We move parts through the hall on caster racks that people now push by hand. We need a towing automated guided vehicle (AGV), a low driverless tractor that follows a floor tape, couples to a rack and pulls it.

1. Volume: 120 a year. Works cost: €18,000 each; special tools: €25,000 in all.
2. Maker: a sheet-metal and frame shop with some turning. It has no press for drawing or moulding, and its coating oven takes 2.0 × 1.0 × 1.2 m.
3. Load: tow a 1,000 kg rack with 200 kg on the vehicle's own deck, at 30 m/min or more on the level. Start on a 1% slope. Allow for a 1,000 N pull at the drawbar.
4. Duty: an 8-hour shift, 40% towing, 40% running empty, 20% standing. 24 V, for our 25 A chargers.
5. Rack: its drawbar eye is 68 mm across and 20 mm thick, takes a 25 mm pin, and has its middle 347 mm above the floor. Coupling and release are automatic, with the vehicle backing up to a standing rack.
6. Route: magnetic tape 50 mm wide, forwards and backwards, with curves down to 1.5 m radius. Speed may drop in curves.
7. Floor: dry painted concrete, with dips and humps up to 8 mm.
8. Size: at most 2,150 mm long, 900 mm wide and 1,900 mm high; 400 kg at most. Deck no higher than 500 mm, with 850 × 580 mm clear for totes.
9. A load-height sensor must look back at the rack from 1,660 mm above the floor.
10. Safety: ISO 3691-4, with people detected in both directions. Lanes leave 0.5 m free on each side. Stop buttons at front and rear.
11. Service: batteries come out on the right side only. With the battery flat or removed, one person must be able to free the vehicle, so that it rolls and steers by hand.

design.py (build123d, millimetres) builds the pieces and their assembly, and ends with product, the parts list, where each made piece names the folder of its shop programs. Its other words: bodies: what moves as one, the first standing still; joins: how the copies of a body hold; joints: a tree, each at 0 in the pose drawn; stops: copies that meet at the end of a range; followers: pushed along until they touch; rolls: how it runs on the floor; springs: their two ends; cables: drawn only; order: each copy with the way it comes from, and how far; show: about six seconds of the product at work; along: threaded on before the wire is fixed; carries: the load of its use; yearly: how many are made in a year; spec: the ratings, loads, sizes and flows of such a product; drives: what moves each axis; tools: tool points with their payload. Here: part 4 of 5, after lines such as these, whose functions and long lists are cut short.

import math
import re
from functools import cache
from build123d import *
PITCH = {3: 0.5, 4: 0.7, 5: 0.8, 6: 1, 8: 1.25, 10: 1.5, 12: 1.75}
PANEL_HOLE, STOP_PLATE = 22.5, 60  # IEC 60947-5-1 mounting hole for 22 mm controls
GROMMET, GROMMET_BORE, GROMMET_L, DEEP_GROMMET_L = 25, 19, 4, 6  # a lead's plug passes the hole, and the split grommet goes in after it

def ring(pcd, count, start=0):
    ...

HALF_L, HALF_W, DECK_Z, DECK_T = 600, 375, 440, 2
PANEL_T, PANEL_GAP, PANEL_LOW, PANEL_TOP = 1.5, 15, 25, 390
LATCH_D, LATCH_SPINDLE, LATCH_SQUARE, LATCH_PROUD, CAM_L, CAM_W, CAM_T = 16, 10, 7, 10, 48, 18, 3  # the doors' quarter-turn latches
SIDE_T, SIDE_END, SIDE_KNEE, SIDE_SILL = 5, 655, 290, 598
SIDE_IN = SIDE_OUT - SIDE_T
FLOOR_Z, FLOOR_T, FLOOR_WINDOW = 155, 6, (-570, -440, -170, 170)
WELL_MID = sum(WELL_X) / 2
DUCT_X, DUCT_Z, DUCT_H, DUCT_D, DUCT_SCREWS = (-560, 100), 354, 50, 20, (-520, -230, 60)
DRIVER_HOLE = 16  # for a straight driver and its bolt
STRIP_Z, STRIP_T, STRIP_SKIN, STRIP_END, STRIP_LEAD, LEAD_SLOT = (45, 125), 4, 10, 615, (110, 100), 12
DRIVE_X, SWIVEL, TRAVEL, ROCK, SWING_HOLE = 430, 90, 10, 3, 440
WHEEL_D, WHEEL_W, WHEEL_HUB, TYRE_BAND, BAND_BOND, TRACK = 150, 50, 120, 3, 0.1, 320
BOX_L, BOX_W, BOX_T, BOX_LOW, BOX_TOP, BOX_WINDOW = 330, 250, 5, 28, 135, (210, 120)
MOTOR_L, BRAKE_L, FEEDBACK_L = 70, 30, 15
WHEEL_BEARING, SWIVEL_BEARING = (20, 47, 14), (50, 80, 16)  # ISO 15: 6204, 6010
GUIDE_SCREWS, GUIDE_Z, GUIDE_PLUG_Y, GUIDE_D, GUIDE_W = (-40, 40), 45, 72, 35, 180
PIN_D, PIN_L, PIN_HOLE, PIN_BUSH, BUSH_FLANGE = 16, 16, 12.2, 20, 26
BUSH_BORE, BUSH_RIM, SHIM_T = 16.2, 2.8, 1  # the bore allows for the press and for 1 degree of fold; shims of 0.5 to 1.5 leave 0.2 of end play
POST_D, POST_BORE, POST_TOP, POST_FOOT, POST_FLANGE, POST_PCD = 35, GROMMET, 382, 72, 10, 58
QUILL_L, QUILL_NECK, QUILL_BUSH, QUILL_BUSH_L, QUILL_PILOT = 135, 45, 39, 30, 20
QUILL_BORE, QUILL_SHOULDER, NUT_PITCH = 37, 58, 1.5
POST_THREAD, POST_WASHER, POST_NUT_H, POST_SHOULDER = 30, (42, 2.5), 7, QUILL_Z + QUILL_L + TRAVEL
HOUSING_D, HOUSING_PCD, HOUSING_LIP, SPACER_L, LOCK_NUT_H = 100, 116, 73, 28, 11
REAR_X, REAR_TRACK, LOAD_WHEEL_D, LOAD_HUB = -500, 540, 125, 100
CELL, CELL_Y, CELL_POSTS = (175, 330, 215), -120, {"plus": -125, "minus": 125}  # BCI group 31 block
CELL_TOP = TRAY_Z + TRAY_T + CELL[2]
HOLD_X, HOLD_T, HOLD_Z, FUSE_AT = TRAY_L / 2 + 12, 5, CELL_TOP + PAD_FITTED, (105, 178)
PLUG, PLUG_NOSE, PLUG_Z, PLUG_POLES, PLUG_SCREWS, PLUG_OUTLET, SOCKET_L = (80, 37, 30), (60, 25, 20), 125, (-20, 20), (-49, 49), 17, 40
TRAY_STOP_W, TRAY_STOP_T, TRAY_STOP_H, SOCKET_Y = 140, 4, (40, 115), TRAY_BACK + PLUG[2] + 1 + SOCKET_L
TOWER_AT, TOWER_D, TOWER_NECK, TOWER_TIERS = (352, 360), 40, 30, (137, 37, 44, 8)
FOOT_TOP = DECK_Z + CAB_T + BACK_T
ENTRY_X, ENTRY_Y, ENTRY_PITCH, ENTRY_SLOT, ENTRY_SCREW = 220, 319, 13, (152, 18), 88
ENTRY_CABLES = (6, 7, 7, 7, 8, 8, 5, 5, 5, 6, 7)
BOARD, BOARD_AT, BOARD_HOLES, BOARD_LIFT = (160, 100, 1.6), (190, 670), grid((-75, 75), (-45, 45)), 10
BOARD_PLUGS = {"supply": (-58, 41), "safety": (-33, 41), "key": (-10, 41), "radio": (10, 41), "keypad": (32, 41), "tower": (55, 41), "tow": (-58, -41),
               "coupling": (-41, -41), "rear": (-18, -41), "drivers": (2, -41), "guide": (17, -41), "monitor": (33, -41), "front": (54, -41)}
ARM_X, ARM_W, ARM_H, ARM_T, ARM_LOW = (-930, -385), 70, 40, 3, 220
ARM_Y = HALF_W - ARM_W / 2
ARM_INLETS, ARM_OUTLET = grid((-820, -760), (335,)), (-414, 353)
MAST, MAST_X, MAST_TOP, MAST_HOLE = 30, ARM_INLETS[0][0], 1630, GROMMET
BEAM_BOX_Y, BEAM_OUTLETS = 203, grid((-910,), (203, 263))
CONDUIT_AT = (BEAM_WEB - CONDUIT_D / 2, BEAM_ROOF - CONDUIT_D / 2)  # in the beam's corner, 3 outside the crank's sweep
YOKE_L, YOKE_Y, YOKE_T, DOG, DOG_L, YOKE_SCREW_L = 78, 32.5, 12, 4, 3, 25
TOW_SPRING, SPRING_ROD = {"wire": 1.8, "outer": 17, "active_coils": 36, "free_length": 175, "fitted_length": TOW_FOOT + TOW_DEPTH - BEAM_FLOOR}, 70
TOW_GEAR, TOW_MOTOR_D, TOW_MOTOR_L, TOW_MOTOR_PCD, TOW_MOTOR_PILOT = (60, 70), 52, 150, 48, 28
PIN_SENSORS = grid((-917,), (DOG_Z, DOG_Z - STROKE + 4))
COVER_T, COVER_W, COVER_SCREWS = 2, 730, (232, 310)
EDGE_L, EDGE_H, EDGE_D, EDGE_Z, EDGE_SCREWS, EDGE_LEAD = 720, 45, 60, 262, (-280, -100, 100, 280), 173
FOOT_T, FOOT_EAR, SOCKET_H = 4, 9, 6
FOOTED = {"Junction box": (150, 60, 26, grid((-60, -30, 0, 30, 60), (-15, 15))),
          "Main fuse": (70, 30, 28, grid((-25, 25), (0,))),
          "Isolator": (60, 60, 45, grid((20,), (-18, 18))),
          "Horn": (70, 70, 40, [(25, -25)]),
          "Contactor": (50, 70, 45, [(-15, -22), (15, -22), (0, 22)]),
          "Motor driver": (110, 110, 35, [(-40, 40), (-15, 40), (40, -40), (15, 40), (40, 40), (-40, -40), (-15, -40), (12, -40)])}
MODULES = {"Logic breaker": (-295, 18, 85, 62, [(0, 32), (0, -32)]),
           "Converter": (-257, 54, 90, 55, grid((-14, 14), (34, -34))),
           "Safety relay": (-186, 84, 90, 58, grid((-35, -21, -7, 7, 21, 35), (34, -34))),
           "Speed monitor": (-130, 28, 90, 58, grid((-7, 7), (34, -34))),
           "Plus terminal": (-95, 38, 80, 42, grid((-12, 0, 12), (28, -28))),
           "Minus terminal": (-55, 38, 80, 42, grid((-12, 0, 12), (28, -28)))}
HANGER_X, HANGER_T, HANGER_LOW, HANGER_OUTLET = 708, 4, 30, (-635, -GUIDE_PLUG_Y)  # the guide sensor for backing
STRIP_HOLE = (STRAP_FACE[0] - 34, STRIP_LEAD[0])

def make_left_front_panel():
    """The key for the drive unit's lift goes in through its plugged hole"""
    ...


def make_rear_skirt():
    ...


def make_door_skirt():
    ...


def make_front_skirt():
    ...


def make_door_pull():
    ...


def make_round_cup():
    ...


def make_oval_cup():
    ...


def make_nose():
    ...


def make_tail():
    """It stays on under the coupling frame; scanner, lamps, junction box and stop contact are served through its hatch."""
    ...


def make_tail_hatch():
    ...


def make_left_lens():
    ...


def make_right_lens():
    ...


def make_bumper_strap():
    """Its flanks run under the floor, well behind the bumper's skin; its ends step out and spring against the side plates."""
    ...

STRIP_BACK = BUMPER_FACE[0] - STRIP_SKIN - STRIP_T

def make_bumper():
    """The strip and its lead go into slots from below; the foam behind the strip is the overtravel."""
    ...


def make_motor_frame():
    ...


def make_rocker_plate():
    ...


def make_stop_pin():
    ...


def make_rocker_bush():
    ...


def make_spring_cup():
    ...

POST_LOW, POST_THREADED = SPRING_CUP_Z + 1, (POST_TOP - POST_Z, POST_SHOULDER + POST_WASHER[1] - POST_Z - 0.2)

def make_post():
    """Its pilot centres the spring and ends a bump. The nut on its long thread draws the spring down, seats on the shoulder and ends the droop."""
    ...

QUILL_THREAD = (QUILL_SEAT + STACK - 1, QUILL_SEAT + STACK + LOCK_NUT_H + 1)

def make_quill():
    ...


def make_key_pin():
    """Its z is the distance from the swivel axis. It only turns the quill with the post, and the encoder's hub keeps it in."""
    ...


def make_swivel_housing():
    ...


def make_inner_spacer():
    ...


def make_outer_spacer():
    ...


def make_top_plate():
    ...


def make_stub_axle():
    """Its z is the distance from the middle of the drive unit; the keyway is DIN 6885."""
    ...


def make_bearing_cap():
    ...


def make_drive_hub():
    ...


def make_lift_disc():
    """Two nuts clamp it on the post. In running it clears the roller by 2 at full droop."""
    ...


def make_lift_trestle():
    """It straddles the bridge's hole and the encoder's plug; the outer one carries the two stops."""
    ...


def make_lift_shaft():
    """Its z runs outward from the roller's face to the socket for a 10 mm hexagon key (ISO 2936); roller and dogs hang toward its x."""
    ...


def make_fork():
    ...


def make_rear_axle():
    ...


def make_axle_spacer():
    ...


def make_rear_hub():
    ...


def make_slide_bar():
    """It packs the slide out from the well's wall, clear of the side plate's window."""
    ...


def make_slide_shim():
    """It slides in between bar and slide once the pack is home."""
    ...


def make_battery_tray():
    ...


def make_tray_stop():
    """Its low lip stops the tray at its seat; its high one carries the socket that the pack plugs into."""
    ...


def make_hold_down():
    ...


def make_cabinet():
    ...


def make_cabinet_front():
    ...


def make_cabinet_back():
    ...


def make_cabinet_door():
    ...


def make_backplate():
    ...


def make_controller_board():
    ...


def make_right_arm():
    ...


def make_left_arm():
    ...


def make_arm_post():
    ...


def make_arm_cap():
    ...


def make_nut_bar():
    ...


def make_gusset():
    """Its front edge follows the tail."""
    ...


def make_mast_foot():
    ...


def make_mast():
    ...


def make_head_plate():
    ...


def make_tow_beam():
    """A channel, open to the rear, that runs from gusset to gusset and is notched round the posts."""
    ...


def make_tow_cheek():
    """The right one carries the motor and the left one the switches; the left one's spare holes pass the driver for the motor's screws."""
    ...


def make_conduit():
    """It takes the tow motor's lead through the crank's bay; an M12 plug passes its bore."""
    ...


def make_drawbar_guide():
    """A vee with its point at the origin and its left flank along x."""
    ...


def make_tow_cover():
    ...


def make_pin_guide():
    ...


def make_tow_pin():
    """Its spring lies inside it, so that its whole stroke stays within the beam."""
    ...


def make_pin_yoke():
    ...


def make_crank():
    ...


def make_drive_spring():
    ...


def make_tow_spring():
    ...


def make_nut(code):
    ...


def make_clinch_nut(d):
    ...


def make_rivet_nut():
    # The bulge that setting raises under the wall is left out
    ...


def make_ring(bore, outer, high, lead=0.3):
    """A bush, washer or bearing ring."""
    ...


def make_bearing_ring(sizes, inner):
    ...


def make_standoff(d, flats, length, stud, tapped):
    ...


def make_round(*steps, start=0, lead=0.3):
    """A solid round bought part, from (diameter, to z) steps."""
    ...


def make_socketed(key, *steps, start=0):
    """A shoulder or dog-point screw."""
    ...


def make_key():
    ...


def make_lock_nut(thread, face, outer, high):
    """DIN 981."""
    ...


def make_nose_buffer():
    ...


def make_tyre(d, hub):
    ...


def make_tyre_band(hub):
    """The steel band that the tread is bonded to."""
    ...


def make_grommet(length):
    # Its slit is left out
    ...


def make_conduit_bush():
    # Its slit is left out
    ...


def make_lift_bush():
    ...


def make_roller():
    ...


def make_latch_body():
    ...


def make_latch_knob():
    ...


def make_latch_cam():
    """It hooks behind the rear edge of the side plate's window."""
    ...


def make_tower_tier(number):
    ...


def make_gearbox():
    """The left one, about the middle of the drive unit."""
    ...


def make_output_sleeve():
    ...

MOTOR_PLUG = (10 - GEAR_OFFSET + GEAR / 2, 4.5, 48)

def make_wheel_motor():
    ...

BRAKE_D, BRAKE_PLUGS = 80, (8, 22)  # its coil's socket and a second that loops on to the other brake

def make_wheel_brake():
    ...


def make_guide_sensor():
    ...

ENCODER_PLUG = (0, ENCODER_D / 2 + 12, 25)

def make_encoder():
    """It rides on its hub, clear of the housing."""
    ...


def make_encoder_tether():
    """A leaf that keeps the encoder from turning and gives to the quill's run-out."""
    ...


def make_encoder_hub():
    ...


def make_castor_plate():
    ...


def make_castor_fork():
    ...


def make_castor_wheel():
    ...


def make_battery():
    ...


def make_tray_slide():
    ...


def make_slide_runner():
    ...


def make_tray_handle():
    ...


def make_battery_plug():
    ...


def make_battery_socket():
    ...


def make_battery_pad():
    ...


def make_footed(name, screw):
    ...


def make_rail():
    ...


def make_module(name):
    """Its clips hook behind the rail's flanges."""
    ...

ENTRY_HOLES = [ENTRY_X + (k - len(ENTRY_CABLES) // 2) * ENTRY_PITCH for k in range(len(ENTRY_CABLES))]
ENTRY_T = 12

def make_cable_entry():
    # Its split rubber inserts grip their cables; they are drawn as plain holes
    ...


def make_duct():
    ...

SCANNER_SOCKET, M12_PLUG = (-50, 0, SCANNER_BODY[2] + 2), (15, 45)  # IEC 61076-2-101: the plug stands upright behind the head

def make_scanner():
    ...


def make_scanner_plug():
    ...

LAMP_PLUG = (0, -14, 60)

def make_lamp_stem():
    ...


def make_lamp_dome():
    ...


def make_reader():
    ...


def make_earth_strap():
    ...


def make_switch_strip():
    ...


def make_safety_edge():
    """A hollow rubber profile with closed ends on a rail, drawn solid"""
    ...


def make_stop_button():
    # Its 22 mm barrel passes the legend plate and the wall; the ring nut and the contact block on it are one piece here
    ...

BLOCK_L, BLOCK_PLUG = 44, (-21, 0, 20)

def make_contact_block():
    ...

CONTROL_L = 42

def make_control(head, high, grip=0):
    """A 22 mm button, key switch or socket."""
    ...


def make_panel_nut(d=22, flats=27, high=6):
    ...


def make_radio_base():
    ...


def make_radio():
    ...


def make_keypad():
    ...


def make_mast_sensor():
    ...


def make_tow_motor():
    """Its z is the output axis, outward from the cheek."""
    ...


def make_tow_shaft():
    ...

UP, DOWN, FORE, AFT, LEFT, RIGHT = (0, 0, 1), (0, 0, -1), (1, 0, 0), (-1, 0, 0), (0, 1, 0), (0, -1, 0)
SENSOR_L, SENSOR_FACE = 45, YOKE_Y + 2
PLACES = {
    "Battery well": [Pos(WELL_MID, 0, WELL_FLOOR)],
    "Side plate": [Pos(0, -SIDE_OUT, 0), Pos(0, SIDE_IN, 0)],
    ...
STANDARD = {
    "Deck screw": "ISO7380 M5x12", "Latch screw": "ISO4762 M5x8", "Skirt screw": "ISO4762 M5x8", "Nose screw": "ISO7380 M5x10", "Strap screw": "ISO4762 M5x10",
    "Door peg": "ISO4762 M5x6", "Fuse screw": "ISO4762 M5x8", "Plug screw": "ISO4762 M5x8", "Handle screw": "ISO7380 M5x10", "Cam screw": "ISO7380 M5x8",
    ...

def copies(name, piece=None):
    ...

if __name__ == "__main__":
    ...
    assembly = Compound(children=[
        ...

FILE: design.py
        *copies("Left front panel", make_left_front_panel()),  # Left front panel
        *copies("Rear skirt", make_rear_skirt()),  # Rear skirt
        *copies("Door skirt", make_door_skirt()),  # Door skirt
        *copies("Front skirt", make_front_skirt()),  # Front skirt
        *copies("Door pull", make_door_pull()),  # Door pull
        *copies("Round cup", make_round_cup()),  # Round cup
        *copies("Oval cup", make_oval_cup()),  # Oval cup
        *copies("Latch screw"),  # Latch screw
        *copies("Latch body", make_latch_body()),  # Latch body
        *copies("Latch knob", make_latch_knob()),  # Latch knob
        *copies("Latch nut", make_panel_nut(LATCH_D, 20, 5)),  # Latch nut
        *copies("Latch cam", make_latch_cam()),  # Latch cam
        *copies("Cam screw"),  # Cam screw
        *copies("Door magnet", make_round((5, 0), (25, PANEL_GAP), start=-SIDE_T)),  # Door magnet
        *copies("Panel standoff", make_standoff(5, 8, PANEL_GAP, 6, 10)),  # Panel standoff
        *copies("Door peg"),  # Door peg
        *copies("Skirt screw"),  # Skirt screw
        *copies("Nose", make_nose()),  # Nose
        *copies("Tail", make_tail()),  # Tail
        *copies("Tail hatch", make_tail_hatch()),  # Tail hatch
        *copies("Hatch nut", make_rivet_nut()),  # Hatch nut
        *copies("Hatch screw"),  # Hatch screw
        *copies("Left window", make_left_lens()),  # Left window
        *copies("Right window", make_right_lens()),  # Right window
        *copies("Nose buffer", make_nose_buffer()),  # Nose buffer
        *copies("Nose washer", make_ring(5.3, 10, 1, 0)),  # Nose washer
        *copies("Nose screw"),  # Nose screw
        *copies("Bumper strap", make_bumper_strap()),  # Bumper strap
        *copies("Bumper", make_bumper()),  # Bumper
        *copies("Switch strip", make_switch_strip()),  # Switch strip
        *copies("Strap screw"),  # Strap screw
        *copies("Motor frame", make_motor_frame()),  # Motor frame
        *copies("Gearbox", make_gearbox()),  # Gearbox
        *copies("Wheel motor", make_wheel_motor()),  # Wheel motor
        *copies("Wheel brake", make_wheel_brake()),  # Wheel brake
        *copies("Wheel encoder", make_round((58, FEEDBACK_L), lead=1)),  # Wheel encoder
        *copies("Output sleeve", make_output_sleeve()),  # Output sleeve
        *copies("Stub axle", make_stub_axle()),  # Stub axle
        *copies("Axle key", make_key()),  # Axle key
        *copies("Axle washer", make_ring(8.4, 23, 4)),  # Axle washer
        *copies("Axle screw"),  # Axle screw
        *copies("Axle inner ring", make_bearing_ring(WHEEL_BEARING, True)),  # Axle inner ring
        *copies("Axle outer ring", make_bearing_ring(WHEEL_BEARING, False)),  # Axle outer ring
        *copies("Bearing cap", make_bearing_cap()),  # Bearing cap
        *copies("Cap screw"),  # Cap screw
        *copies("Drive hub", make_drive_hub()),  # Drive hub
        *copies("Drive band", make_tyre_band(WHEEL_HUB)),  # Drive band
        *copies("Drive tyre", make_tyre(WHEEL_D, WHEEL_HUB)),  # Drive tyre
        *copies("Wheel screw"),  # Wheel screw
        *copies("Guide sensor", make_guide_sensor()),  # Guide sensor
        *copies("Guide sensor screw"),  # Guide sensor screw
        *copies("Rocker plate", make_rocker_plate()),  # Rocker plate
        *copies("Rocker bush", make_rocker_bush()),  # Rocker bush
        *copies("Rocker shim", make_ring(PIN_D + 0.1, 22, SHIM_T, 0)),  # Rocker shim
        *copies("Rocker pin", make_socketed(8, (12, 0), (PIN_D - 0.05, PIN_L), (24, PIN_L + 11), start=-18)),  # Rocker pin
        *copies("Rocker nut", make_nut("ISO7042 M12")),  # Rocker nut
        *copies("Stop pin", make_stop_pin()),  # Stop pin
        *copies("Spring cup", make_spring_cup()),  # Spring cup
        *copies("Cup screw"),  # Cup screw
        *copies("Swivel post", make_post()),  # Swivel post
        *copies("Post screw"),  # Post screw
        *copies("Drive spring", make_drive_spring()),  # Drive spring
        *copies("Quill", make_quill()),  # Quill
        *copies("Quill bush", make_ring(POST_D, QUILL_BUSH + 0.04, QUILL_BUSH_L, 0.5)),  # Quill bush
        *copies("Key pin", make_key_pin()),  # Key pin
        *copies("Post washer", make_ring(POST_THREAD + 0.1, *POST_WASHER, 0)),  # Post washer
        *copies("Post nut", make_lock_nut(POST_THREAD, 38, 44.8, POST_NUT_H)),  # Post nut
        *copies("Swivel inner ring", make_bearing_ring(SWIVEL_BEARING, True)),  # Swivel inner ring
        *copies("Swivel outer ring", make_bearing_ring(SWIVEL_BEARING, False)),  # Swivel outer ring
        *copies("Inner spacer", make_inner_spacer()),  # Inner spacer
        *copies("Outer spacer", make_outer_spacer()),  # Outer spacer
        *copies("Lock nut", make_lock_nut(SWIVEL_BEARING[0], 59, 70, LOCK_NUT_H)),  # Lock nut
        *copies("Swivel housing", make_swivel_housing()),  # Swivel housing
        *copies("Housing screw"),  # Housing screw
        *copies("Top plate", make_top_plate()),  # Top plate
        *copies("Drive bolt"),  # Drive bolt
        *copies("Swivel encoder", make_encoder()),  # Swivel encoder
        *copies("Encoder hub", make_encoder_hub()),  # Encoder hub
        *copies("Encoder tether", make_encoder_tether()),  # Encoder tether
        *copies("Encoder screw"),  # Encoder screw
        *copies("Hub set screw"),  # Hub set screw
        *copies("Lift disc", make_lift_disc()),  # Lift disc
        *copies("Lift trestle", make_lift_trestle()),  # Lift trestle
        *copies("Lift bush", make_lift_bush()),  # Lift bush
        *copies("Lift shaft", make_lift_shaft()),  # Lift shaft
        *copies("Lift roller", make_roller()),  # Lift roller
        *copies("Lift dog"),  # Lift dog
        *copies("Lift stop"),  # Lift stop
        *copies("Key plug", make_round((DRIVER_HOLE + 0.3, 0), (DRIVER_HOLE + 3, 0.8), start=-5)),  # Key plug
        *copies("Rear fork", make_fork()),  # Rear fork
        *copies("Rear axle", make_rear_axle()),  # Rear axle
        *copies("Rear hub", make_rear_hub()),  # Rear hub
        *copies("Rear band", make_tyre_band(LOAD_HUB)),  # Rear band
        *copies("Rear tyre", make_tyre(LOAD_WHEEL_D, LOAD_HUB)),  # Rear tyre
        *copies("Rear inner ring", make_bearing_ring(WHEEL_BEARING, True)),  # Rear inner ring
        *copies("Rear outer ring", make_bearing_ring(WHEEL_BEARING, False)),  # Rear outer ring
        *copies("Axle spacer", make_axle_spacer()),  # Axle spacer
        *copies("Rear axle screw"),  # Rear axle screw
        *copies("Castor plate", make_castor_plate()),  # Castor plate
        *copies("Castor fork", make_castor_fork()),  # Castor fork
        *copies("Castor wheel", make_castor_wheel()),  # Castor wheel
        *copies("Wheel bolt"),  # Wheel bolt
        *copies("Wheel nut", make_nut("ISO7040 M10")),  # Wheel nut
        *copies("Slide bar", make_slide_bar()),  # Slide bar
        *copies("Slide shim", make_slide_shim()),  # Slide shim
        *copies("Tray slide", make_tray_slide()),  # Tray slide
        *copies("Slide runner", make_slide_runner()),  # Slide runner
        *copies("Slide screw"),  # Slide screw
        *copies("Tray stop", make_tray_stop()),  # Tray stop
        *copies("Battery tray", make_battery_tray()),  # Battery tray
        *copies("Tray screw"),  # Tray screw
        *copies("Wall nut", make_clinch_nut(5)),  # Wall nut
        *copies("Tray handle", make_tray_handle()),  # Tray handle
        *copies("Handle screw"),  # Handle screw
        *copies("Battery", make_battery()),  # Battery
        *copies("Battery pad", make_battery_pad()),  # Battery pad
        *copies("Hold-down bar", make_hold_down()),  # Hold-down bar
        *copies("Tray nut", make_clinch_nut(6)),  # Tray nut
        *copies("Hold-down screw"),  # Hold-down screw
        *copies("Fuse screw"),  # Fuse screw
        *copies("Junction box", make_footed("Junction box", 5)),  # Junction box
        *copies("Battery plug", make_battery_plug()),  # Battery plug
        *copies("Battery socket", make_battery_socket()),  # Battery socket
        *copies("Plug screw"),  # Plug screw
        *copies("Main fuse", make_footed("Main fuse", 5)),  # Main fuse
        *copies("Isolator", make_footed("Isolator", 5)),  # Isolator
        *copies("Isolator screw"),  # Isolator screw
        *copies("Horn", make_footed("Horn", 5)),  # Horn
        *copies("Grommet", make_grommet(GROMMET_L)),  # Grommet
        *copies("Deep grommet", make_grommet(DEEP_GROMMET_L)),  # Deep grommet
        *copies("Unit screw"),  # Unit screw
        *copies("Scanner", make_scanner()),  # Scanner
        *copies("Scanner plug", make_scanner_plug()),  # Scanner plug
        *copies("Scanner screw"),  # Scanner screw
        *copies("Lamp stem", make_lamp_stem()),  # Lamp stem
        *copies("Lamp dome", make_lamp_dome()),  # Lamp dome
        *copies("Tag reader", make_reader()),  # Tag reader
        *copies("Reader screw"),  # Reader screw
        *copies("Earthing strap", make_earth_strap()),  # Earthing strap
        *copies("Earthing screw"),  # Earthing screw
        *copies("Cable duct", make_duct()),  # Cable duct
        *copies("Duct screw"),  # Duct screw
        *copies("Stop button", make_stop_button()),  # Stop button
        *copies("Stop plate", make_ring(22.3, STOP_PLATE, 1, 0)),  # Stop plate
        *copies("Contact block", make_contact_block()),  # Contact block
        *copies("Cabinet", make_cabinet()),  # Cabinet
        *copies("Cabinet front", make_cabinet_front()),  # Cabinet front
        *copies("Cabinet back", make_cabinet_back()),  # Cabinet back
        *copies("Cabinet door", make_cabinet_door()),  # Cabinet door
        *copies("Door nut", make_clinch_nut(4)),  # Door nut
        *copies("Door screw"),  # Door screw
        *copies("Backplate", make_backplate()),  # Backplate
        *copies("Foot nut", make_clinch_nut(6)),  # Foot nut
        *copies("Cabinet bolt"),  # Cabinet bolt
        *copies("Cable entry", make_cable_entry()),  # Cable entry
        *copies("Entry screw"),  # Entry screw
        *copies("Contactor", make_footed("Contactor", 4)),  # Contactor
        *copies("Motor driver", make_footed("Motor driver", 4)),  # Motor driver
        *copies("Backplate screw"),  # Backplate screw
        *copies("Mounting rail", make_rail()),  # Mounting rail
        *copies("Rail screw"),  # Rail screw
        *copies("Logic breaker", make_module("Logic breaker")),  # Logic breaker
        *copies("Converter", make_module("Converter")),  # Converter
        *copies("Safety relay", make_module("Safety relay")),  # Safety relay
        *copies("Speed monitor", make_module("Speed monitor")),  # Speed monitor
        *copies("Plus terminal", make_module("Plus terminal")),  # Plus terminal
        *copies("Minus terminal", make_module("Minus terminal")),  # Minus terminal
        *copies("Board standoff", make_standoff(3, 5.5, BOARD_LIFT, 5, 6)),  # Board standoff
        *copies("Controller board", make_controller_board()),  # Controller board
        *copies("Board screw"),  # Board screw
        *copies("Tower body", make_tower_tier(0)),  # Tower body
        *copies("Amber tier", make_tower_tier(1)),  # Amber tier
        *copies("Red tier", make_tower_tier(2)),  # Red tier
        *copies("Tower cap", make_tower_tier(3)),  # Tower cap
        *copies("Key switch", make_control(30, 6, 10)),  # Key switch
        *copies("Start button", make_control(29, 6)),  # Start button
        *copies("Charge socket", make_control(32, 8)),  # Charge socket
        *copies("Tow socket", make_control(28, 8)),  # Tow socket
        *copies("Coupling socket", make_control(28, 8)),  # Coupling socket
        *copies("Panel nut", make_panel_nut()),  # Panel nut
        *copies("Radio base", make_radio_base()),  # Radio base
        *copies("Radio", make_radio()),  # Radio
        *copies("Radio screw"),  # Radio screw
        *copies("Operator panel", make_keypad()),  # Operator panel
        *copies("Keypad nut", make_clinch_nut(4)),  # Keypad nut
        *copies("Keypad screw"),  # Keypad screw
        *copies("Right arm", make_right_arm()),  # Right arm
        *copies("Left arm", make_left_arm()),  # Left arm
        *copies("Arm post", make_arm_post()),  # Arm post
        *copies("Arm cap", make_arm_cap()),  # Arm cap
        *copies("Nut bar", make_nut_bar()),  # Nut bar
        *copies("Arm bolt"),  # Arm bolt
        *copies("Arm plug", make_round((DRIVER_HOLE + 0.3, 0), (DRIVER_HOLE + 3, 0.8), start=-ARM_T)),  # Arm plug
        *copies("Gusset", make_gusset()),  # Gusset
        *copies("Tow beam", make_tow_beam()),  # Tow beam
        *copies("Mast foot", make_mast_foot()),  # Mast foot
        *copies("Mast", make_mast()),  # Mast
        *copies("Head plate", make_head_plate()),  # Head plate
        *copies("Mast sensor", make_mast_sensor()),  # Mast sensor
        *copies("Head screw"),  # Head screw
        *copies("Tow cheek", make_tow_cheek()),  # Tow cheek
        *copies("Conduit", make_conduit()),  # Conduit
        *copies("Conduit bush", make_conduit_bush()),  # Conduit bush
        *copies("Drawbar guide", make_drawbar_guide()),  # Drawbar guide
        *copies("Tow cover", make_tow_cover()),  # Tow cover
        *copies("Cover screw"),  # Cover screw
        *copies("Safety edge", make_safety_edge()),  # Safety edge
        *copies("Edge screw"),  # Edge screw
        *copies("Box screw"),  # Box screw
        *copies("Pin guide", make_pin_guide()),  # Pin guide
        *copies("Guide screw"),  # Guide screw
        *copies("Tow pin", make_tow_pin()),  # Tow pin
        *copies("Pin yoke", make_pin_yoke()),  # Pin yoke
        *copies("Tow spring", make_tow_spring()),  # Tow spring
        *copies("Spring rod", make_standoff(6, 10, SPRING_ROD, 6, 10)),  # Spring rod
        *copies("Yoke screw", make_socketed(3, (DOG, DOG_L - YOKE_SCREW_L), (6, 0), start=-YOKE_SCREW_L)),  # Yoke screw
        *copies("Tow motor", make_tow_motor()),  # Tow motor
        *copies("Tow motor shaft", make_tow_shaft()),  # Tow motor shaft
        *copies("Tow motor screw"),  # Tow motor screw
        *copies("Crank", make_crank()),  # Crank
        *copies("Crank screw"),  # Crank screw
        *copies("Crank roller", make_roller()),  # Crank roller
        *copies("Proximity switch", make_round((12, SENSOR_L - 5), (9, SENSOR_L))),  # Proximity switch
        *copies("Rack sensor", make_round((12, SENSOR_L - 5), (9, SENSOR_L))),  # Rack sensor
        *copies("Switch nut", make_nut("ISO4035 M12x1")),  # Switch nut
    ])


# ---------------------------------------------------------------- cables
def port(name, copy, point, way=UP):
    """A socket of that copy: where it lies and the way it faces."""
    place = PLACES[name][copy]
    spot = (place * Pos(point)).position
    return spot, (place * Pos(Vector(point) + Vector(way))).position - spot


def socket(name, number, copy=0):
    if name in FOOTED:
        return port(name, copy, (*FOOTED[name][3][number], FOOTED[name][2] + SOCKET_H))
    if name in MODULES:
        return port(name, copy, (*MODULES[name][4][number], 7.5 + MODULES[name][3] + SOCKET_H))
    return port("Controller board", 0, (*BOARD_PLUGS[number], BOARD[2]))


def out(plug, length):
    """The first two corners of a cable that leaves a socket."""
    return [plug[0], plug[0] + plug[1] * length]


def rise(plug, z):
    return out(plug, z - plug[0].Z)

def lane(plug, y):
    return out(plug, y - plug[0].Y)


def cable(d, colour, *corners, on="chassis", rides=()):
    """Straight runs between corners that are rounded to 3.5 diameters. rides: the bodies of the last corners."""
    points, r = [Vector(c) for c in corners], 3.5 * d
    bodies = [on] * (len(points) - len(rides)) + list(rides)
    ways = [(b - a).normalized() for a, b in zip(points, points[1:])]
    through = [(bodies[0], points[0], ways[0])]
    for body, p, a, b in zip(bodies[1:], points[1:], ways, ways[1:]):
        half = math.radians(a.get_angle(b)) / 2
        through += [(body, p - a * r * math.tan(half), a),
                    (body, p + (b - a).normalized() * r * (1 / math.cos(half) - 1), (a + b).normalized()),
                    (body, p + b * r * math.tan(half), b)]
    through.append((bodies[-1], points[-1], ways[-1]))
    return {"d": d, "finish": f"{colour} rubber", "through": [[body, [round(v, 2) for v in p], [round(v, 4) for v in way]] for body, p, way in through]}


def arch(d, colour, a, b, y):
    """From socket to socket in front of the backplate."""
    return cable(d, colour, *lane(a, y), *lane(b, y)[::-1])


def hop(d, colour, a, b, z, on="chassis"):
    """From socket to socket above the floor."""
    return cable(d, colour, *rise(a, z), *rise(b, z)[::-1], on=on)


def drop(hole, colour, plug, z, *corners, rides=()):
    """From a socket in the cabinet down through the cable entry to the height z, and on."""
    x, y, turn = ENTRY_HOLES[hole], 390 + 1.2 * hole, FOOT_TOP + ENTRY_T + 34
    return cable(ENTRY_CABLES[hole], colour, *lane(plug, y), (x, y, turn), (x, ENTRY_Y, turn), (x, ENTRY_Y, z), *corners, rides=rides)


def to_tail(hole, colour, plug, *corners):
    z, y = DUCT_Z - 12 * hole, SIDE_IN - DUCT_D / 2
    return drop(hole, colour, plug, z, (DUCT_X[1] + 10, y, z), (DUCT_X[0] - 22, y, z), (-640, 190 - 10 * hole, 305), *corners)


def to_drive(hole, colour, plug, x, y, *corners):
    """A slack loop under the cross rail and over the lift's shaft, then down the hollow post."""
    top, loop, low = POST_TOP + 32, DRIVE_X + 28 + 3 * x + 2 * y, 390 - 9 * (hole - 4)
    below = [(DRIVE_X + u, v, w) for u, v, w in corners]
    return drop(hole, colour, plug, low, (ENTRY_HOLES[hole] + 40, 215, low), (loop, 185, low), (loop, 115, top), (DRIVE_X + x, y, top), *below, rides=["post"] + ["drive box"] * len(below))


def from_roof(name, depth, *corners, pole=(0, 0), colour="grey", fall=25):
    return cable(5, colour, *out(port(name, 0, (*pole, -depth), DOWN), fall), *corners)


def from_wall(name, copy, pole, colour, length, *corners):
    """From the back of a socket in the cabinet's rear wall."""
    return cable(5, colour, *out(port(name, copy, (*pole, -CONTROL_L), DOWN), length), *corners)


def to_cabinet(k, colour, name, *corners):
    """Out of the beam's roof and through the left arm to a socket on the cabinet."""
    (x, y), side, z = BEAM_OUTLETS[1], 4 - 8 * k, DECK_Z + 18
    (inlet_x, inlet_y), (outlet_x, outlet_y), plug = ARM_INLETS[1], ARM_OUTLET, port(name, 0, (0, 0, 8))
    return cable(6, colour, *corners, (x + side, y, 352 + 10 * k), (inlet_x, inlet_y - side, 400), (inlet_x, inlet_y - side, z),
                 (outlet_x + side, outlet_y - side, z), (outlet_x + side, outlet_y - side, plug[0].Z), *out(plug, 24)[::-1])


def in_conduit(y):
    return (CONDUIT_AT[0], y, CONDUIT_AT[1])


def brake_plug(copy, number):
    return port("Wheel brake", copy, (BRAKE_D / 2 + SOCKET_H, 0, BRAKE_PLUGS[number]), FORE)


def front_box(number, z):
    return rise(socket("Junction box", number, 0), z)[::-1]


def rear_box(number, z):
    return rise(socket("Junction box", number, 1), z)[::-1]


def beam_box(number, x):
    plug = socket("Junction box", number, 2)
    return out(plug, plug[0].X - x)[::-1]


def pack_plug(pole):
    return port("Battery plug", 0, (PLUG_POLES[pole], PLUG[1] / 2 + SOCKET_H, PLUG_OUTLET), LEFT)


def pack_socket(pole):
    return port("Battery socket", 0, (PLUG_POLES[pole], 0, -TRAY_STOP_T - SOCKET_H), DOWN)


def cell_post(copy, pole):
    return port("Battery", copy, (0, CELL_POSTS[pole], CELL[2] + SOCKET_H))


def strip_lead(copy):
    start = out(port("Switch strip", copy, (STRIP_BACK - SOCKET_H, *STRIP_LEAD), AFT), STRIP_BACK - SOCKET_H - STRIP_HOLE[0])
    return [*start, (start[1].X, start[1].Y, 235)]


def sensor_lead(name, copy, length):
    return out(port(name, copy, (0, 0, SENSOR_L)), length)


SPARE_COIL = [(MAST_X - 30 + x, ARM_Y - 0.8 * k, 394 - z) for k, (x, z) in enumerate(ring(65, 8, 22.5) * 2)]
SPARE_COIL[0] = (MAST_X, ARM_Y, SPARE_COIL[0][2])

BRAKE_FEED = [tuple(corner - Vector(DRIVE_X, 0, 0)) for corner in out(brake_plug(0, 1), 20)[::-1]]
PACK_LEADS = CELL_TOP + SOCKET_H + 26  # they stay 30 under the side plate's window

# Rails
#   24 V battery, 105 Ah, two 12 V blocks in series: 40 A fuse on the pack, blind-mating plug, isolator, terminals; 10 mm2 singles. The charge socket (25 A, fused) feeds the terminals.
#   24 V drive, 36 A peak: two contactors in series, then the two drivers; 10 mm2 singles.
#   24 V keyed, 10 A peak: breaker and key switch. OFF leaves nothing live behind it. RUN feeds the board's key plug, and from there the converter.
#   24 V logic, 3.5 A of the converter's 6: safety relay, speed monitor, brakes and board, and through the board lamps, scanners and sensors. It cuts out at 21 V.
#   24 V tow, 2.5 A, 6 A at the start or a stall: from the board's key plug through a 3 A blade fuse and the safety relay, not through the converter.
#   5 V, 0.5 A: made on the board.
# Loads and inputs
#   Wheel motors (13 A rated, 18 A peak) and their safety encoders: a driver each, by an 8 mm hybrid cable down the post.
#   Brakes (0.4 A each): the safety relay's own two-pole output, by a cable of their own down the post. No driver feeds them, so a coasting motor can't hold them open.
#   Drivers, both guide sensors, speed monitor, tag reader, operator panel and radio: the board's RS-485 line.
#   Tow motor: the board's two relays and shunt, by its own lead through the conduit to a 12 A socket. The board drops the relays after 0.3 s over 4 A;
#     failing that, a stall is twice the fuse's rating and opens it within 5 s, and the motor has a thermal cut-out.
#   Pin up, pin down, rack present, mast sensor: board inputs, by the beam's junction box and its trunk. Battery voltage and both warning fields: board inputs.
#   Corner lamps, horn and tower: board outputs.
#   Both wheel encoders (looped through the drivers' plugs, without electronics) and the swivel encoder's two channels: the speed monitor, on the safety relay's bus.
#     From speed, direction and swivel angle alone the relay picks the scanners' fields (travel, left, right, creep) and sends them by the yellow trunks
#     on two complementary pairs; a broken or shorted wire is no valid code, and the scanner stops the vehicle. The board has no say in it.
#   Three stop buttons, both bumper strips, the safety edge, both scanners' stop fields, overspeed and the charge socket's pilot contact: the safety relay's inputs.
#   It cuts the brakes' coils and the drivers' safe torque off inputs, drops both contactors and opens the tow motor's feed.
#   A cleared field restarts by itself; all else takes the start button.
CABLES = [
    hop(7, "red", cell_post(0, "plus"), cell_post(1, "minus"), PACK_LEADS, "battery"),
    hop(7, "black", cell_post(0, "minus"), pack_plug(1), PACK_LEADS, "battery"),
    cable(7, "red", *rise(cell_post(1, "plus"), PACK_LEADS), (WELL_MID + FUSE_AT[0] + 25, 112, PACK_LEADS), *lane(socket("Main fuse", 1), 112)[::-1], on="battery"),
    cable(7, "red", *lane(socket("Main fuse", 0), 121), (WELL_MID + PLUG_POLES[1], 121, FUSE_AT[1]), *rise(pack_plug(0), FUSE_AT[1])[::-1], on="battery"),
    cable(7, "red", *lane(pack_socket(1), 170), (WELL_MID + PLUG_POLES[1], 170, 320), (170, 170, 320), (170, -200, 280), *rise(socket("Isolator", 0), 280)[::-1]),
    drop(2, "red", socket("Plus terminal", 1), 300, (190, 200, 290), (190, -200, 260), *rise(socket("Isolator", 1), 260)[::-1]),
    drop(3, "black", socket("Minus terminal", 1), 320, (160, 230, 320), (WELL_MID + PLUG_POLES[0], 200, 320), *lane(pack_socket(0), 200)[::-1]),
    arch(7, "red", socket("Plus terminal", 5), socket("Contactor", 0), 384),
    arch(7, "red", socket("Contactor", 1), socket("Contactor", 0, 1), 374),
    *[arch(7, "red", socket("Contactor", 1, 1), socket("Motor driver", 0, k), 374 + 8 * k) for k in (0, 1)],
    *[arch(7, "black", socket("Minus terminal", 5 - 2 * k), socket("Motor driver", 1, k), 378) for k in (0, 1)],
    *[from_wall("Charge socket", 0, (y, 0), colour, 28, (-240, 396 + y, 635), *lane(socket(name, 3 - k), 396 + y)[::-1])
      for k, (y, colour, name) in enumerate(((4, "red", "Plus terminal"), (-4, "black", "Minus terminal")))],
    from_wall("Charge socket", 0, (0, 6), "yellow", 48, (-235, 403, 625), *lane(socket("Safety relay", 9), 403)[::-1]),
    arch(5, "red", socket("Plus terminal", 4), socket("Logic breaker", 1), 402),
    from_roof("Key switch", CONTROL_L, (-10, 402, 738), (-100, 402, 752), (-240, 402, 768), *lane(socket("Logic breaker", 0), 402)[::-1], pole=(-6, 6), colour="red", fall=20),
    arch(5, "red", socket("Board", "supply"), socket("Converter", 2), 395),
    from_roof("Key switch", CONTROL_L, *lane(socket("Board", "key"), 360)[::-1], pole=(6, -3), colour="red"),
    arch(5, "yellow", socket("Safety relay", 7), socket("Motor driver", 6), 384),
    arch(5, "yellow", socket("Motor driver", 5), socket("Motor driver", 6, 1), 358),
    *[arch(5, "green", socket("Motor driver", 7, k), socket("Speed monitor", 3 - 2 * k), 390 + k) for k in (0, 1)],
    arch(5, "violet", socket("Speed monitor", 0), socket("Board", "monitor"), 384),
    arch(5, "black", socket("Minus terminal", 4), socket("Converter", 3), 396),
    arch(5, "grey", socket("Converter", 0), socket("Safety relay", 8), 386),
    arch(5, "grey", socket("Converter", 1), socket("Board", "supply"), 403),
    arch(5, "yellow", socket("Safety relay", 0), socket("Board", "safety"), 390),
    *[arch(5, "yellow", socket("Safety relay", 10 + k), socket("Contactor", 2, k), 390) for k in (0, 1)],
    cable(5, "yellow", *out(port("Contact block", 2, BLOCK_PLUG, AFT), 22), *lane(socket("Safety relay", 2), 402)[::-1]),
    from_roof("Start button", CONTROL_L, (-70, 392, 745), *lane(socket("Safety relay", 4), 392)[::-1]),
    from_roof("Tower body", 20, *lane(socket("Board", "tower"), 385)[::-1]),
    from_roof("Radio base", 12, (-100, 385, 765), *lane(socket("Board", "radio"), 395)[::-1]),
    from_roof("Operator panel", 28, *lane(socket("Board", "keypad"), 350)[::-1]),
    arch(5, "violet", socket("Board", "drivers"), socket("Motor driver", 3, 1), 365),
    arch(5, "violet", socket("Motor driver", 4, 1), socket("Motor driver", 3), 362),
    from_wall("Tow socket", 0, (0, 0), "orange", 40, (-200, 372, 490), (150, 372, 490), *lane(socket("Board", "tow"), 372)[::-1]),
    from_wall("Coupling socket", 0, (0, 4), "grey", 20, (-230, 402, 560), (-100, 402, 560), (140, 378, 560), *lane(socket("Board", "coupling"), 378)[::-1]),
    from_wall("Coupling socket", 0, (0, -4), "yellow", 40, (-190, 396, 610), *lane(socket("Safety relay", 6), 396)[::-1]),
    to_drive(4, "orange", socket("Motor driver", 2), 0, -MOTOR_PLUG[1], (0, -MOTOR_PLUG[1], MOTOR_PLUG[2]), (-MOTOR_PLUG[0], -MOTOR_PLUG[1], MOTOR_PLUG[2])),
    to_drive(5, "orange", socket("Motor driver", 2, 1), 0, MOTOR_PLUG[1], (0, *MOTOR_PLUG[1:]), MOTOR_PLUG),
    to_drive(6, "violet", socket("Board", "guide"), 6.5, 0, (6.5, 0, GUIDE_Z), (72, GUIDE_PLUG_Y, GUIDE_Z), (BOX_L / 2 - 15, GUIDE_PLUG_Y, GUIDE_Z)),
    to_drive(7, "yellow", socket("Safety relay", 5), -6.5, 0, (-6.5, 0, 62), *BRAKE_FEED),
    cable(5, "yellow", *out(brake_plug(0, 0), 16), (DRIVE_X - 14, 18, 66), (DRIVE_X + 14, 22, 66), *out(brake_plug(1, 0), 16)[::-1], on="drive box"),
    drop(8, "green", socket("Speed monitor", 2), 310, *out(port("Swivel encoder", 0, ENCODER_PLUG, LEFT), 70)[::-1]),
    drop(9, "grey", socket("Board", "front"), 296, (295, 245, 296), (560, 215, 296), *front_box(9, 270)),
    drop(10, "yellow", socket("Safety relay", 1), 309, (308, 258, 309), (560, 240, 309), *front_box(8, 280)),
    to_tail(0, "grey", socket("Board", "rear"), *rear_box(9, 280)),
    to_tail(1, "yellow", socket("Safety relay", 3), *rear_box(8, 290)),
    *[lead for k, (box, stop, scanner, strip) in enumerate(((front_box, 3, 5, 6), (rear_box, 7, 4, 1))) for lead in (
        cable(5, "yellow", *out(port("Contact block", k, BLOCK_PLUG, AFT), 40), *box(stop, 280)),
        cable(6, "black", *out(port("Scanner plug", k, (0, 0, M12_PLUG[1])), 26), *box(scanner, 246)),
        cable(5, "yellow", *strip_lead(k), *box(strip, 235)))],
    hop(5, "black", socket("Horn", 0), socket("Junction box", 1), 280),
    *[cable(5, "black", *out(port("Lamp stem", k, LAMP_PLUG, RIGHT), 40), *box(number, 221)) for k, (box, number) in enumerate(((front_box, 7), (front_box, 0), (rear_box, 0), (rear_box, 6)))],
    hop(5, "violet", port("Tag reader", 0, (0, 0, FLOOR_T + SOCKET_H)), socket("Junction box", 5, 1), 230),
    cable(5, "violet", port("Guide sensor", 1, (-15, GUIDE_PLUG_Y, GUIDE_Z))[0], (*HANGER_OUTLET, GUIDE_Z), (*HANGER_OUTLET, 230), *rear_box(2, 230)),
    to_cabinet(0, "orange", "Tow socket", *out(port("Tow motor", 0, (0, 0, TOW_MOTOR_L + SOCKET_H)), 24), in_conduit(-240), in_conduit(BEAM_OUTLETS[1][1]),
               (BEAM_OUTLETS[1][0] + 4, BEAM_OUTLETS[1][1], 306)),
    to_cabinet(1, "grey", "Coupling socket", *beam_box(9, BEAM_OUTLETS[1][0] - 4)[::-1]),
    *[cable(5, "black", *sensor_lead("Proximity switch", k, 20), *beam_box(k, PIN_SENSORS[k][0])) for k in (0, 1)],
    cable(5, "yellow", *out(port("Safety edge", 0, (COVER_T + SOCKET_H, EDGE_LEAD, 0), FORE), 20), (-904, BEAM_BOX_Y, 232), *beam_box(7, -904)),
    cable(5, "black", *sensor_lead("Rack sensor", 0, 20), (-840, 130, 345), (BEAM_OUTLETS[0][0] + 4, BEAM_BOX_Y, 345), *beam_box(4, BEAM_OUTLETS[0][0] + 4)),
    cable(5, "black", port("Mast sensor", 0, (0, 0, -10))[0], *SPARE_COIL, (MAST_X, ARM_Y - 14, 345), (BEAM_OUTLETS[0][0] - 4, BEAM_BOX_Y, 352), *beam_box(5, BEAM_OUTLETS[0][0] - 4)),
]


# ---------------------------------------------------------------- the product
def every(*names):
    return [f"{name}-{k + 1}" for name in names for k in range(len(PLACES[name]))]


def share(part, *names):
    """The first (0) or second (1) half of the copies: one side or one end."""
    return [copy for name in names for copy in every(name)[part * len(PLACES[name]) // 2:(part + 1) * len(PLACES[name]) // 2]]


def put(names, way=UP, travel=50):
    return {"put": names, "from": [round(v, 4) for v in way], "travel": travel}


def axial(names, travel=50, sense=1):
    """Steps that bring copies in along their own z."""
    ways = {}
    for copy in names:
        name, number = copy.rsplit("-", 1)
        way = tuple(round(sense * v, 4) + 0 for v in port(name, int(number) - 1, (0, 0, 0))[1])
        ways.setdefault(way, []).append(copy)
    return [put(group, way, travel) for way, group in ways.items()]


def screws(*names, travel=None):
    return [step for name in names for step in axial(every(name), travel or int(STANDARD[name].split("x")[1]) + 2)]


def via(names, *path):
    return {"put": names, "path": list(path)}


def group(name, *steps):
    return {"group": name, "steps": list(steps)}


def pairs(first, second, kind):
    """Each copy of the first with its share of the second."""
    a, b = every(first), every(second)
    return [[a[k * len(a) // max(len(a), len(b))], b[k * len(b) // max(len(a), len(b))], kind] for k in range(max(len(a), len(b)))]


def thread(d, start, end, male=False, pitch=None):
    return {"male": male, "d": d, "pitch": pitch or PITCH[d], "from": list(start), "to": list(end)}


def stud(d, z0, z1, pitch=None):
    return thread(d, (0, 0, z0), (0, 0, z1), True, pitch)


def tapped(d, points, z0, z1, pitch=None):
    return [thread(d, (x, y, z0), (x, y, z1), False, pitch) for x, y in points]


def made(name, material, finish, **more):
    return {name: {"folder": name.lower().replace(" ", "_").replace("-", "_"), "material": material, "finish": finish, **more}}


def bought(name, what, finish, material, grams, *threads):
    return {name: {"bought": what, "finish": finish, "material": material, "grams": grams, **({"threads": list(threads)} if threads else {})}}


S235, DC01, C45, STAINLESS, ALU, BRONZE = "mild steel S235", "steel DC01", "steel C45", "stainless steel 304", "aluminium 6061-T6", "phosphor bronze"
SILVER, BLACK, GREY, DARK, ZINC = "#b8babd paint", "black plastic", "#a9adb0 plastic", "#3b3e42 paint", "zinc steel"
GEARMOTOR = "brushless motor 24 V 200 W 3000 rpm with flat hollow-shaft gearhead 40:1, power-off brake and sin/cos safety encoder"
TOW_MOTOR = "planetary-geared DC motor 24 V 30 W, 5 N m, 30 rpm, with thermal cut-out"
SLIDE, LATCH = "telescopic slide 650 x 76 x 19, 440 travel, 160 kg a pair, locks in and out", "quarter-turn latch M16 with oval knob, detents open and shut"
CASTOR, ENCODER = "swivel castor 125 x 50, polyurethane, plate 105 x 80, 300 kg", "hollow-shaft absolute safety encoder with spring tether, bore 45, two channels, 24 V"
TOWER, LAMP, RADIO = "LED signal tower 40 mm, 24 V 3 W", "amber LED beacon on stem, 24 V 2 W", "radio modem 2.4 GHz on its base, 24 V 2 W"
DRIVE_TYRE, REAR_TYRE = "polyurethane tyre 150 x 50 on a steel band, bore 120", "polyurethane tyre 125 x 50 on a steel band, bore 100"
CENTRE = [(0, 0)]
TIER_STUD, TIER_SOCKETS = stud(TOWER_NECK, 0, -6, 1.5), [tapped(TOWER_NECK, CENTRE, high, high - 9, 1.5)[0] for high in TOWER_TIERS]

PIECES = {}
for names, material, finish in (
        (("Battery well", "Side plate", "Front floor", "Rear floor", "Drive bridge", "Side rail", "End rail", "Cross rail", "Deck carrier", "Bumper strap",
          "Right arm", "Left arm", "Arm post", "Arm cap", "Nut bar", "Gusset", "Tow beam", "Mast", "Head plate", "Tow cheek", "Drawbar guide",
          "Scanner lug", "Sensor hanger", "Slide bar", "Tray stop", "Castor rib", "Lift trestle", "Conduit"), S235, SILVER),
        (("Rear panel", "Battery door", "Front panel", "Left rear panel", "Left door", "Left front panel", "Cabinet", "Cabinet front", "Cabinet back", "Cabinet door", "Tow cover"), DC01, SILVER),
        (("Rear deck", "Middle deck", "Front deck", "Slide shim"), STAINLESS, "stainless steel"), (("Tail hatch",), "aluminium 5052-H32", SILVER),
        (("Motor frame",), "structural steel S355", DARK), (("Rocker plate", "Battery tray", "Hold-down bar"), S235, DARK),
        (("Top plate", "Rear fork", "Backplate", "Drive hub", "Rear hub", "Pin yoke", "Crank", "Inner spacer", "Outer spacer", "Axle spacer",
          "Scanner cradle", "Lift disc"), S235, ZINC),
        (("Stub axle", "Rear axle", "Tow pin", "Lift shaft"), C45, "blackened steel"),
        (("Spring cup", "Swivel housing", "Bearing cap", "Door pull"), ALU, "aluminium"),
        (("Rocker bush", "Pin guide"), BRONZE, "bronze"),
        (("Drive spring", "Tow spring"), "spring steel", "blackened steel"),
        (("Rear skirt", "Door skirt", "Front skirt"), "rubber EPDM", "black rubber"),
        (("Nose", "Tail"), "ABS", SILVER), (("Left window", "Right window"), "PC", "#2b2a36 plastic"),
        (("Round cup", "Oval cup"), "PA12", BLACK),
        (("Bumper",), "foam", "black rubber"), (("Controller board",), "FR4", "green plastic")):
    for name in names:
        PIECES |= made(name, material, finish)
PIECES |= made("Quill", C45, "blackened steel", threads=[stud(SWIVEL_BEARING[0], *QUILL_THREAD, NUT_PITCH)])
PIECES |= made("Swivel post", C45, "blackened steel", threads=[stud(POST_THREAD, *POST_THREADED, NUT_PITCH)])
PIECES |= made("Key pin", C45, "blackened steel") | made("Stop pin", S235, DARK) | made("Nose lug", S235, SILVER) | made("Mast foot", S235, SILVER)
PIECES |= {name: {"bought": code} for name, code in STANDARD.items()}
PIECES |= {name: {"bought": code} for name, code in {
    "Wheel nut": "ISO7040 M10", "Switch nut": "ISO4035 M12x1", "Nose washer": "ISO7089 M5", "Cradle washer": "ISO7089 M5", "Wall nut": "CLINCH M5", "Dowel": "ISO2338 8x16",
    "Tray nut": "CLINCH M6", "Foot nut": "CLINCH M6", "Door nut": "CLINCH M4", "Keypad nut": "CLINCH M4",
    **{f"{where} {ring_name} ring": "BEARING 6204" for where in ("Axle", "Rear") for ring_name in ("inner", "outer")}}.items()}
for name in ("Deck screw", "Nose screw", "Hatch screw", "Skirt screw", "Door screw", "Keypad screw", "Cover screw"):
    PIECES[name]["finish"] = "stainless steel"
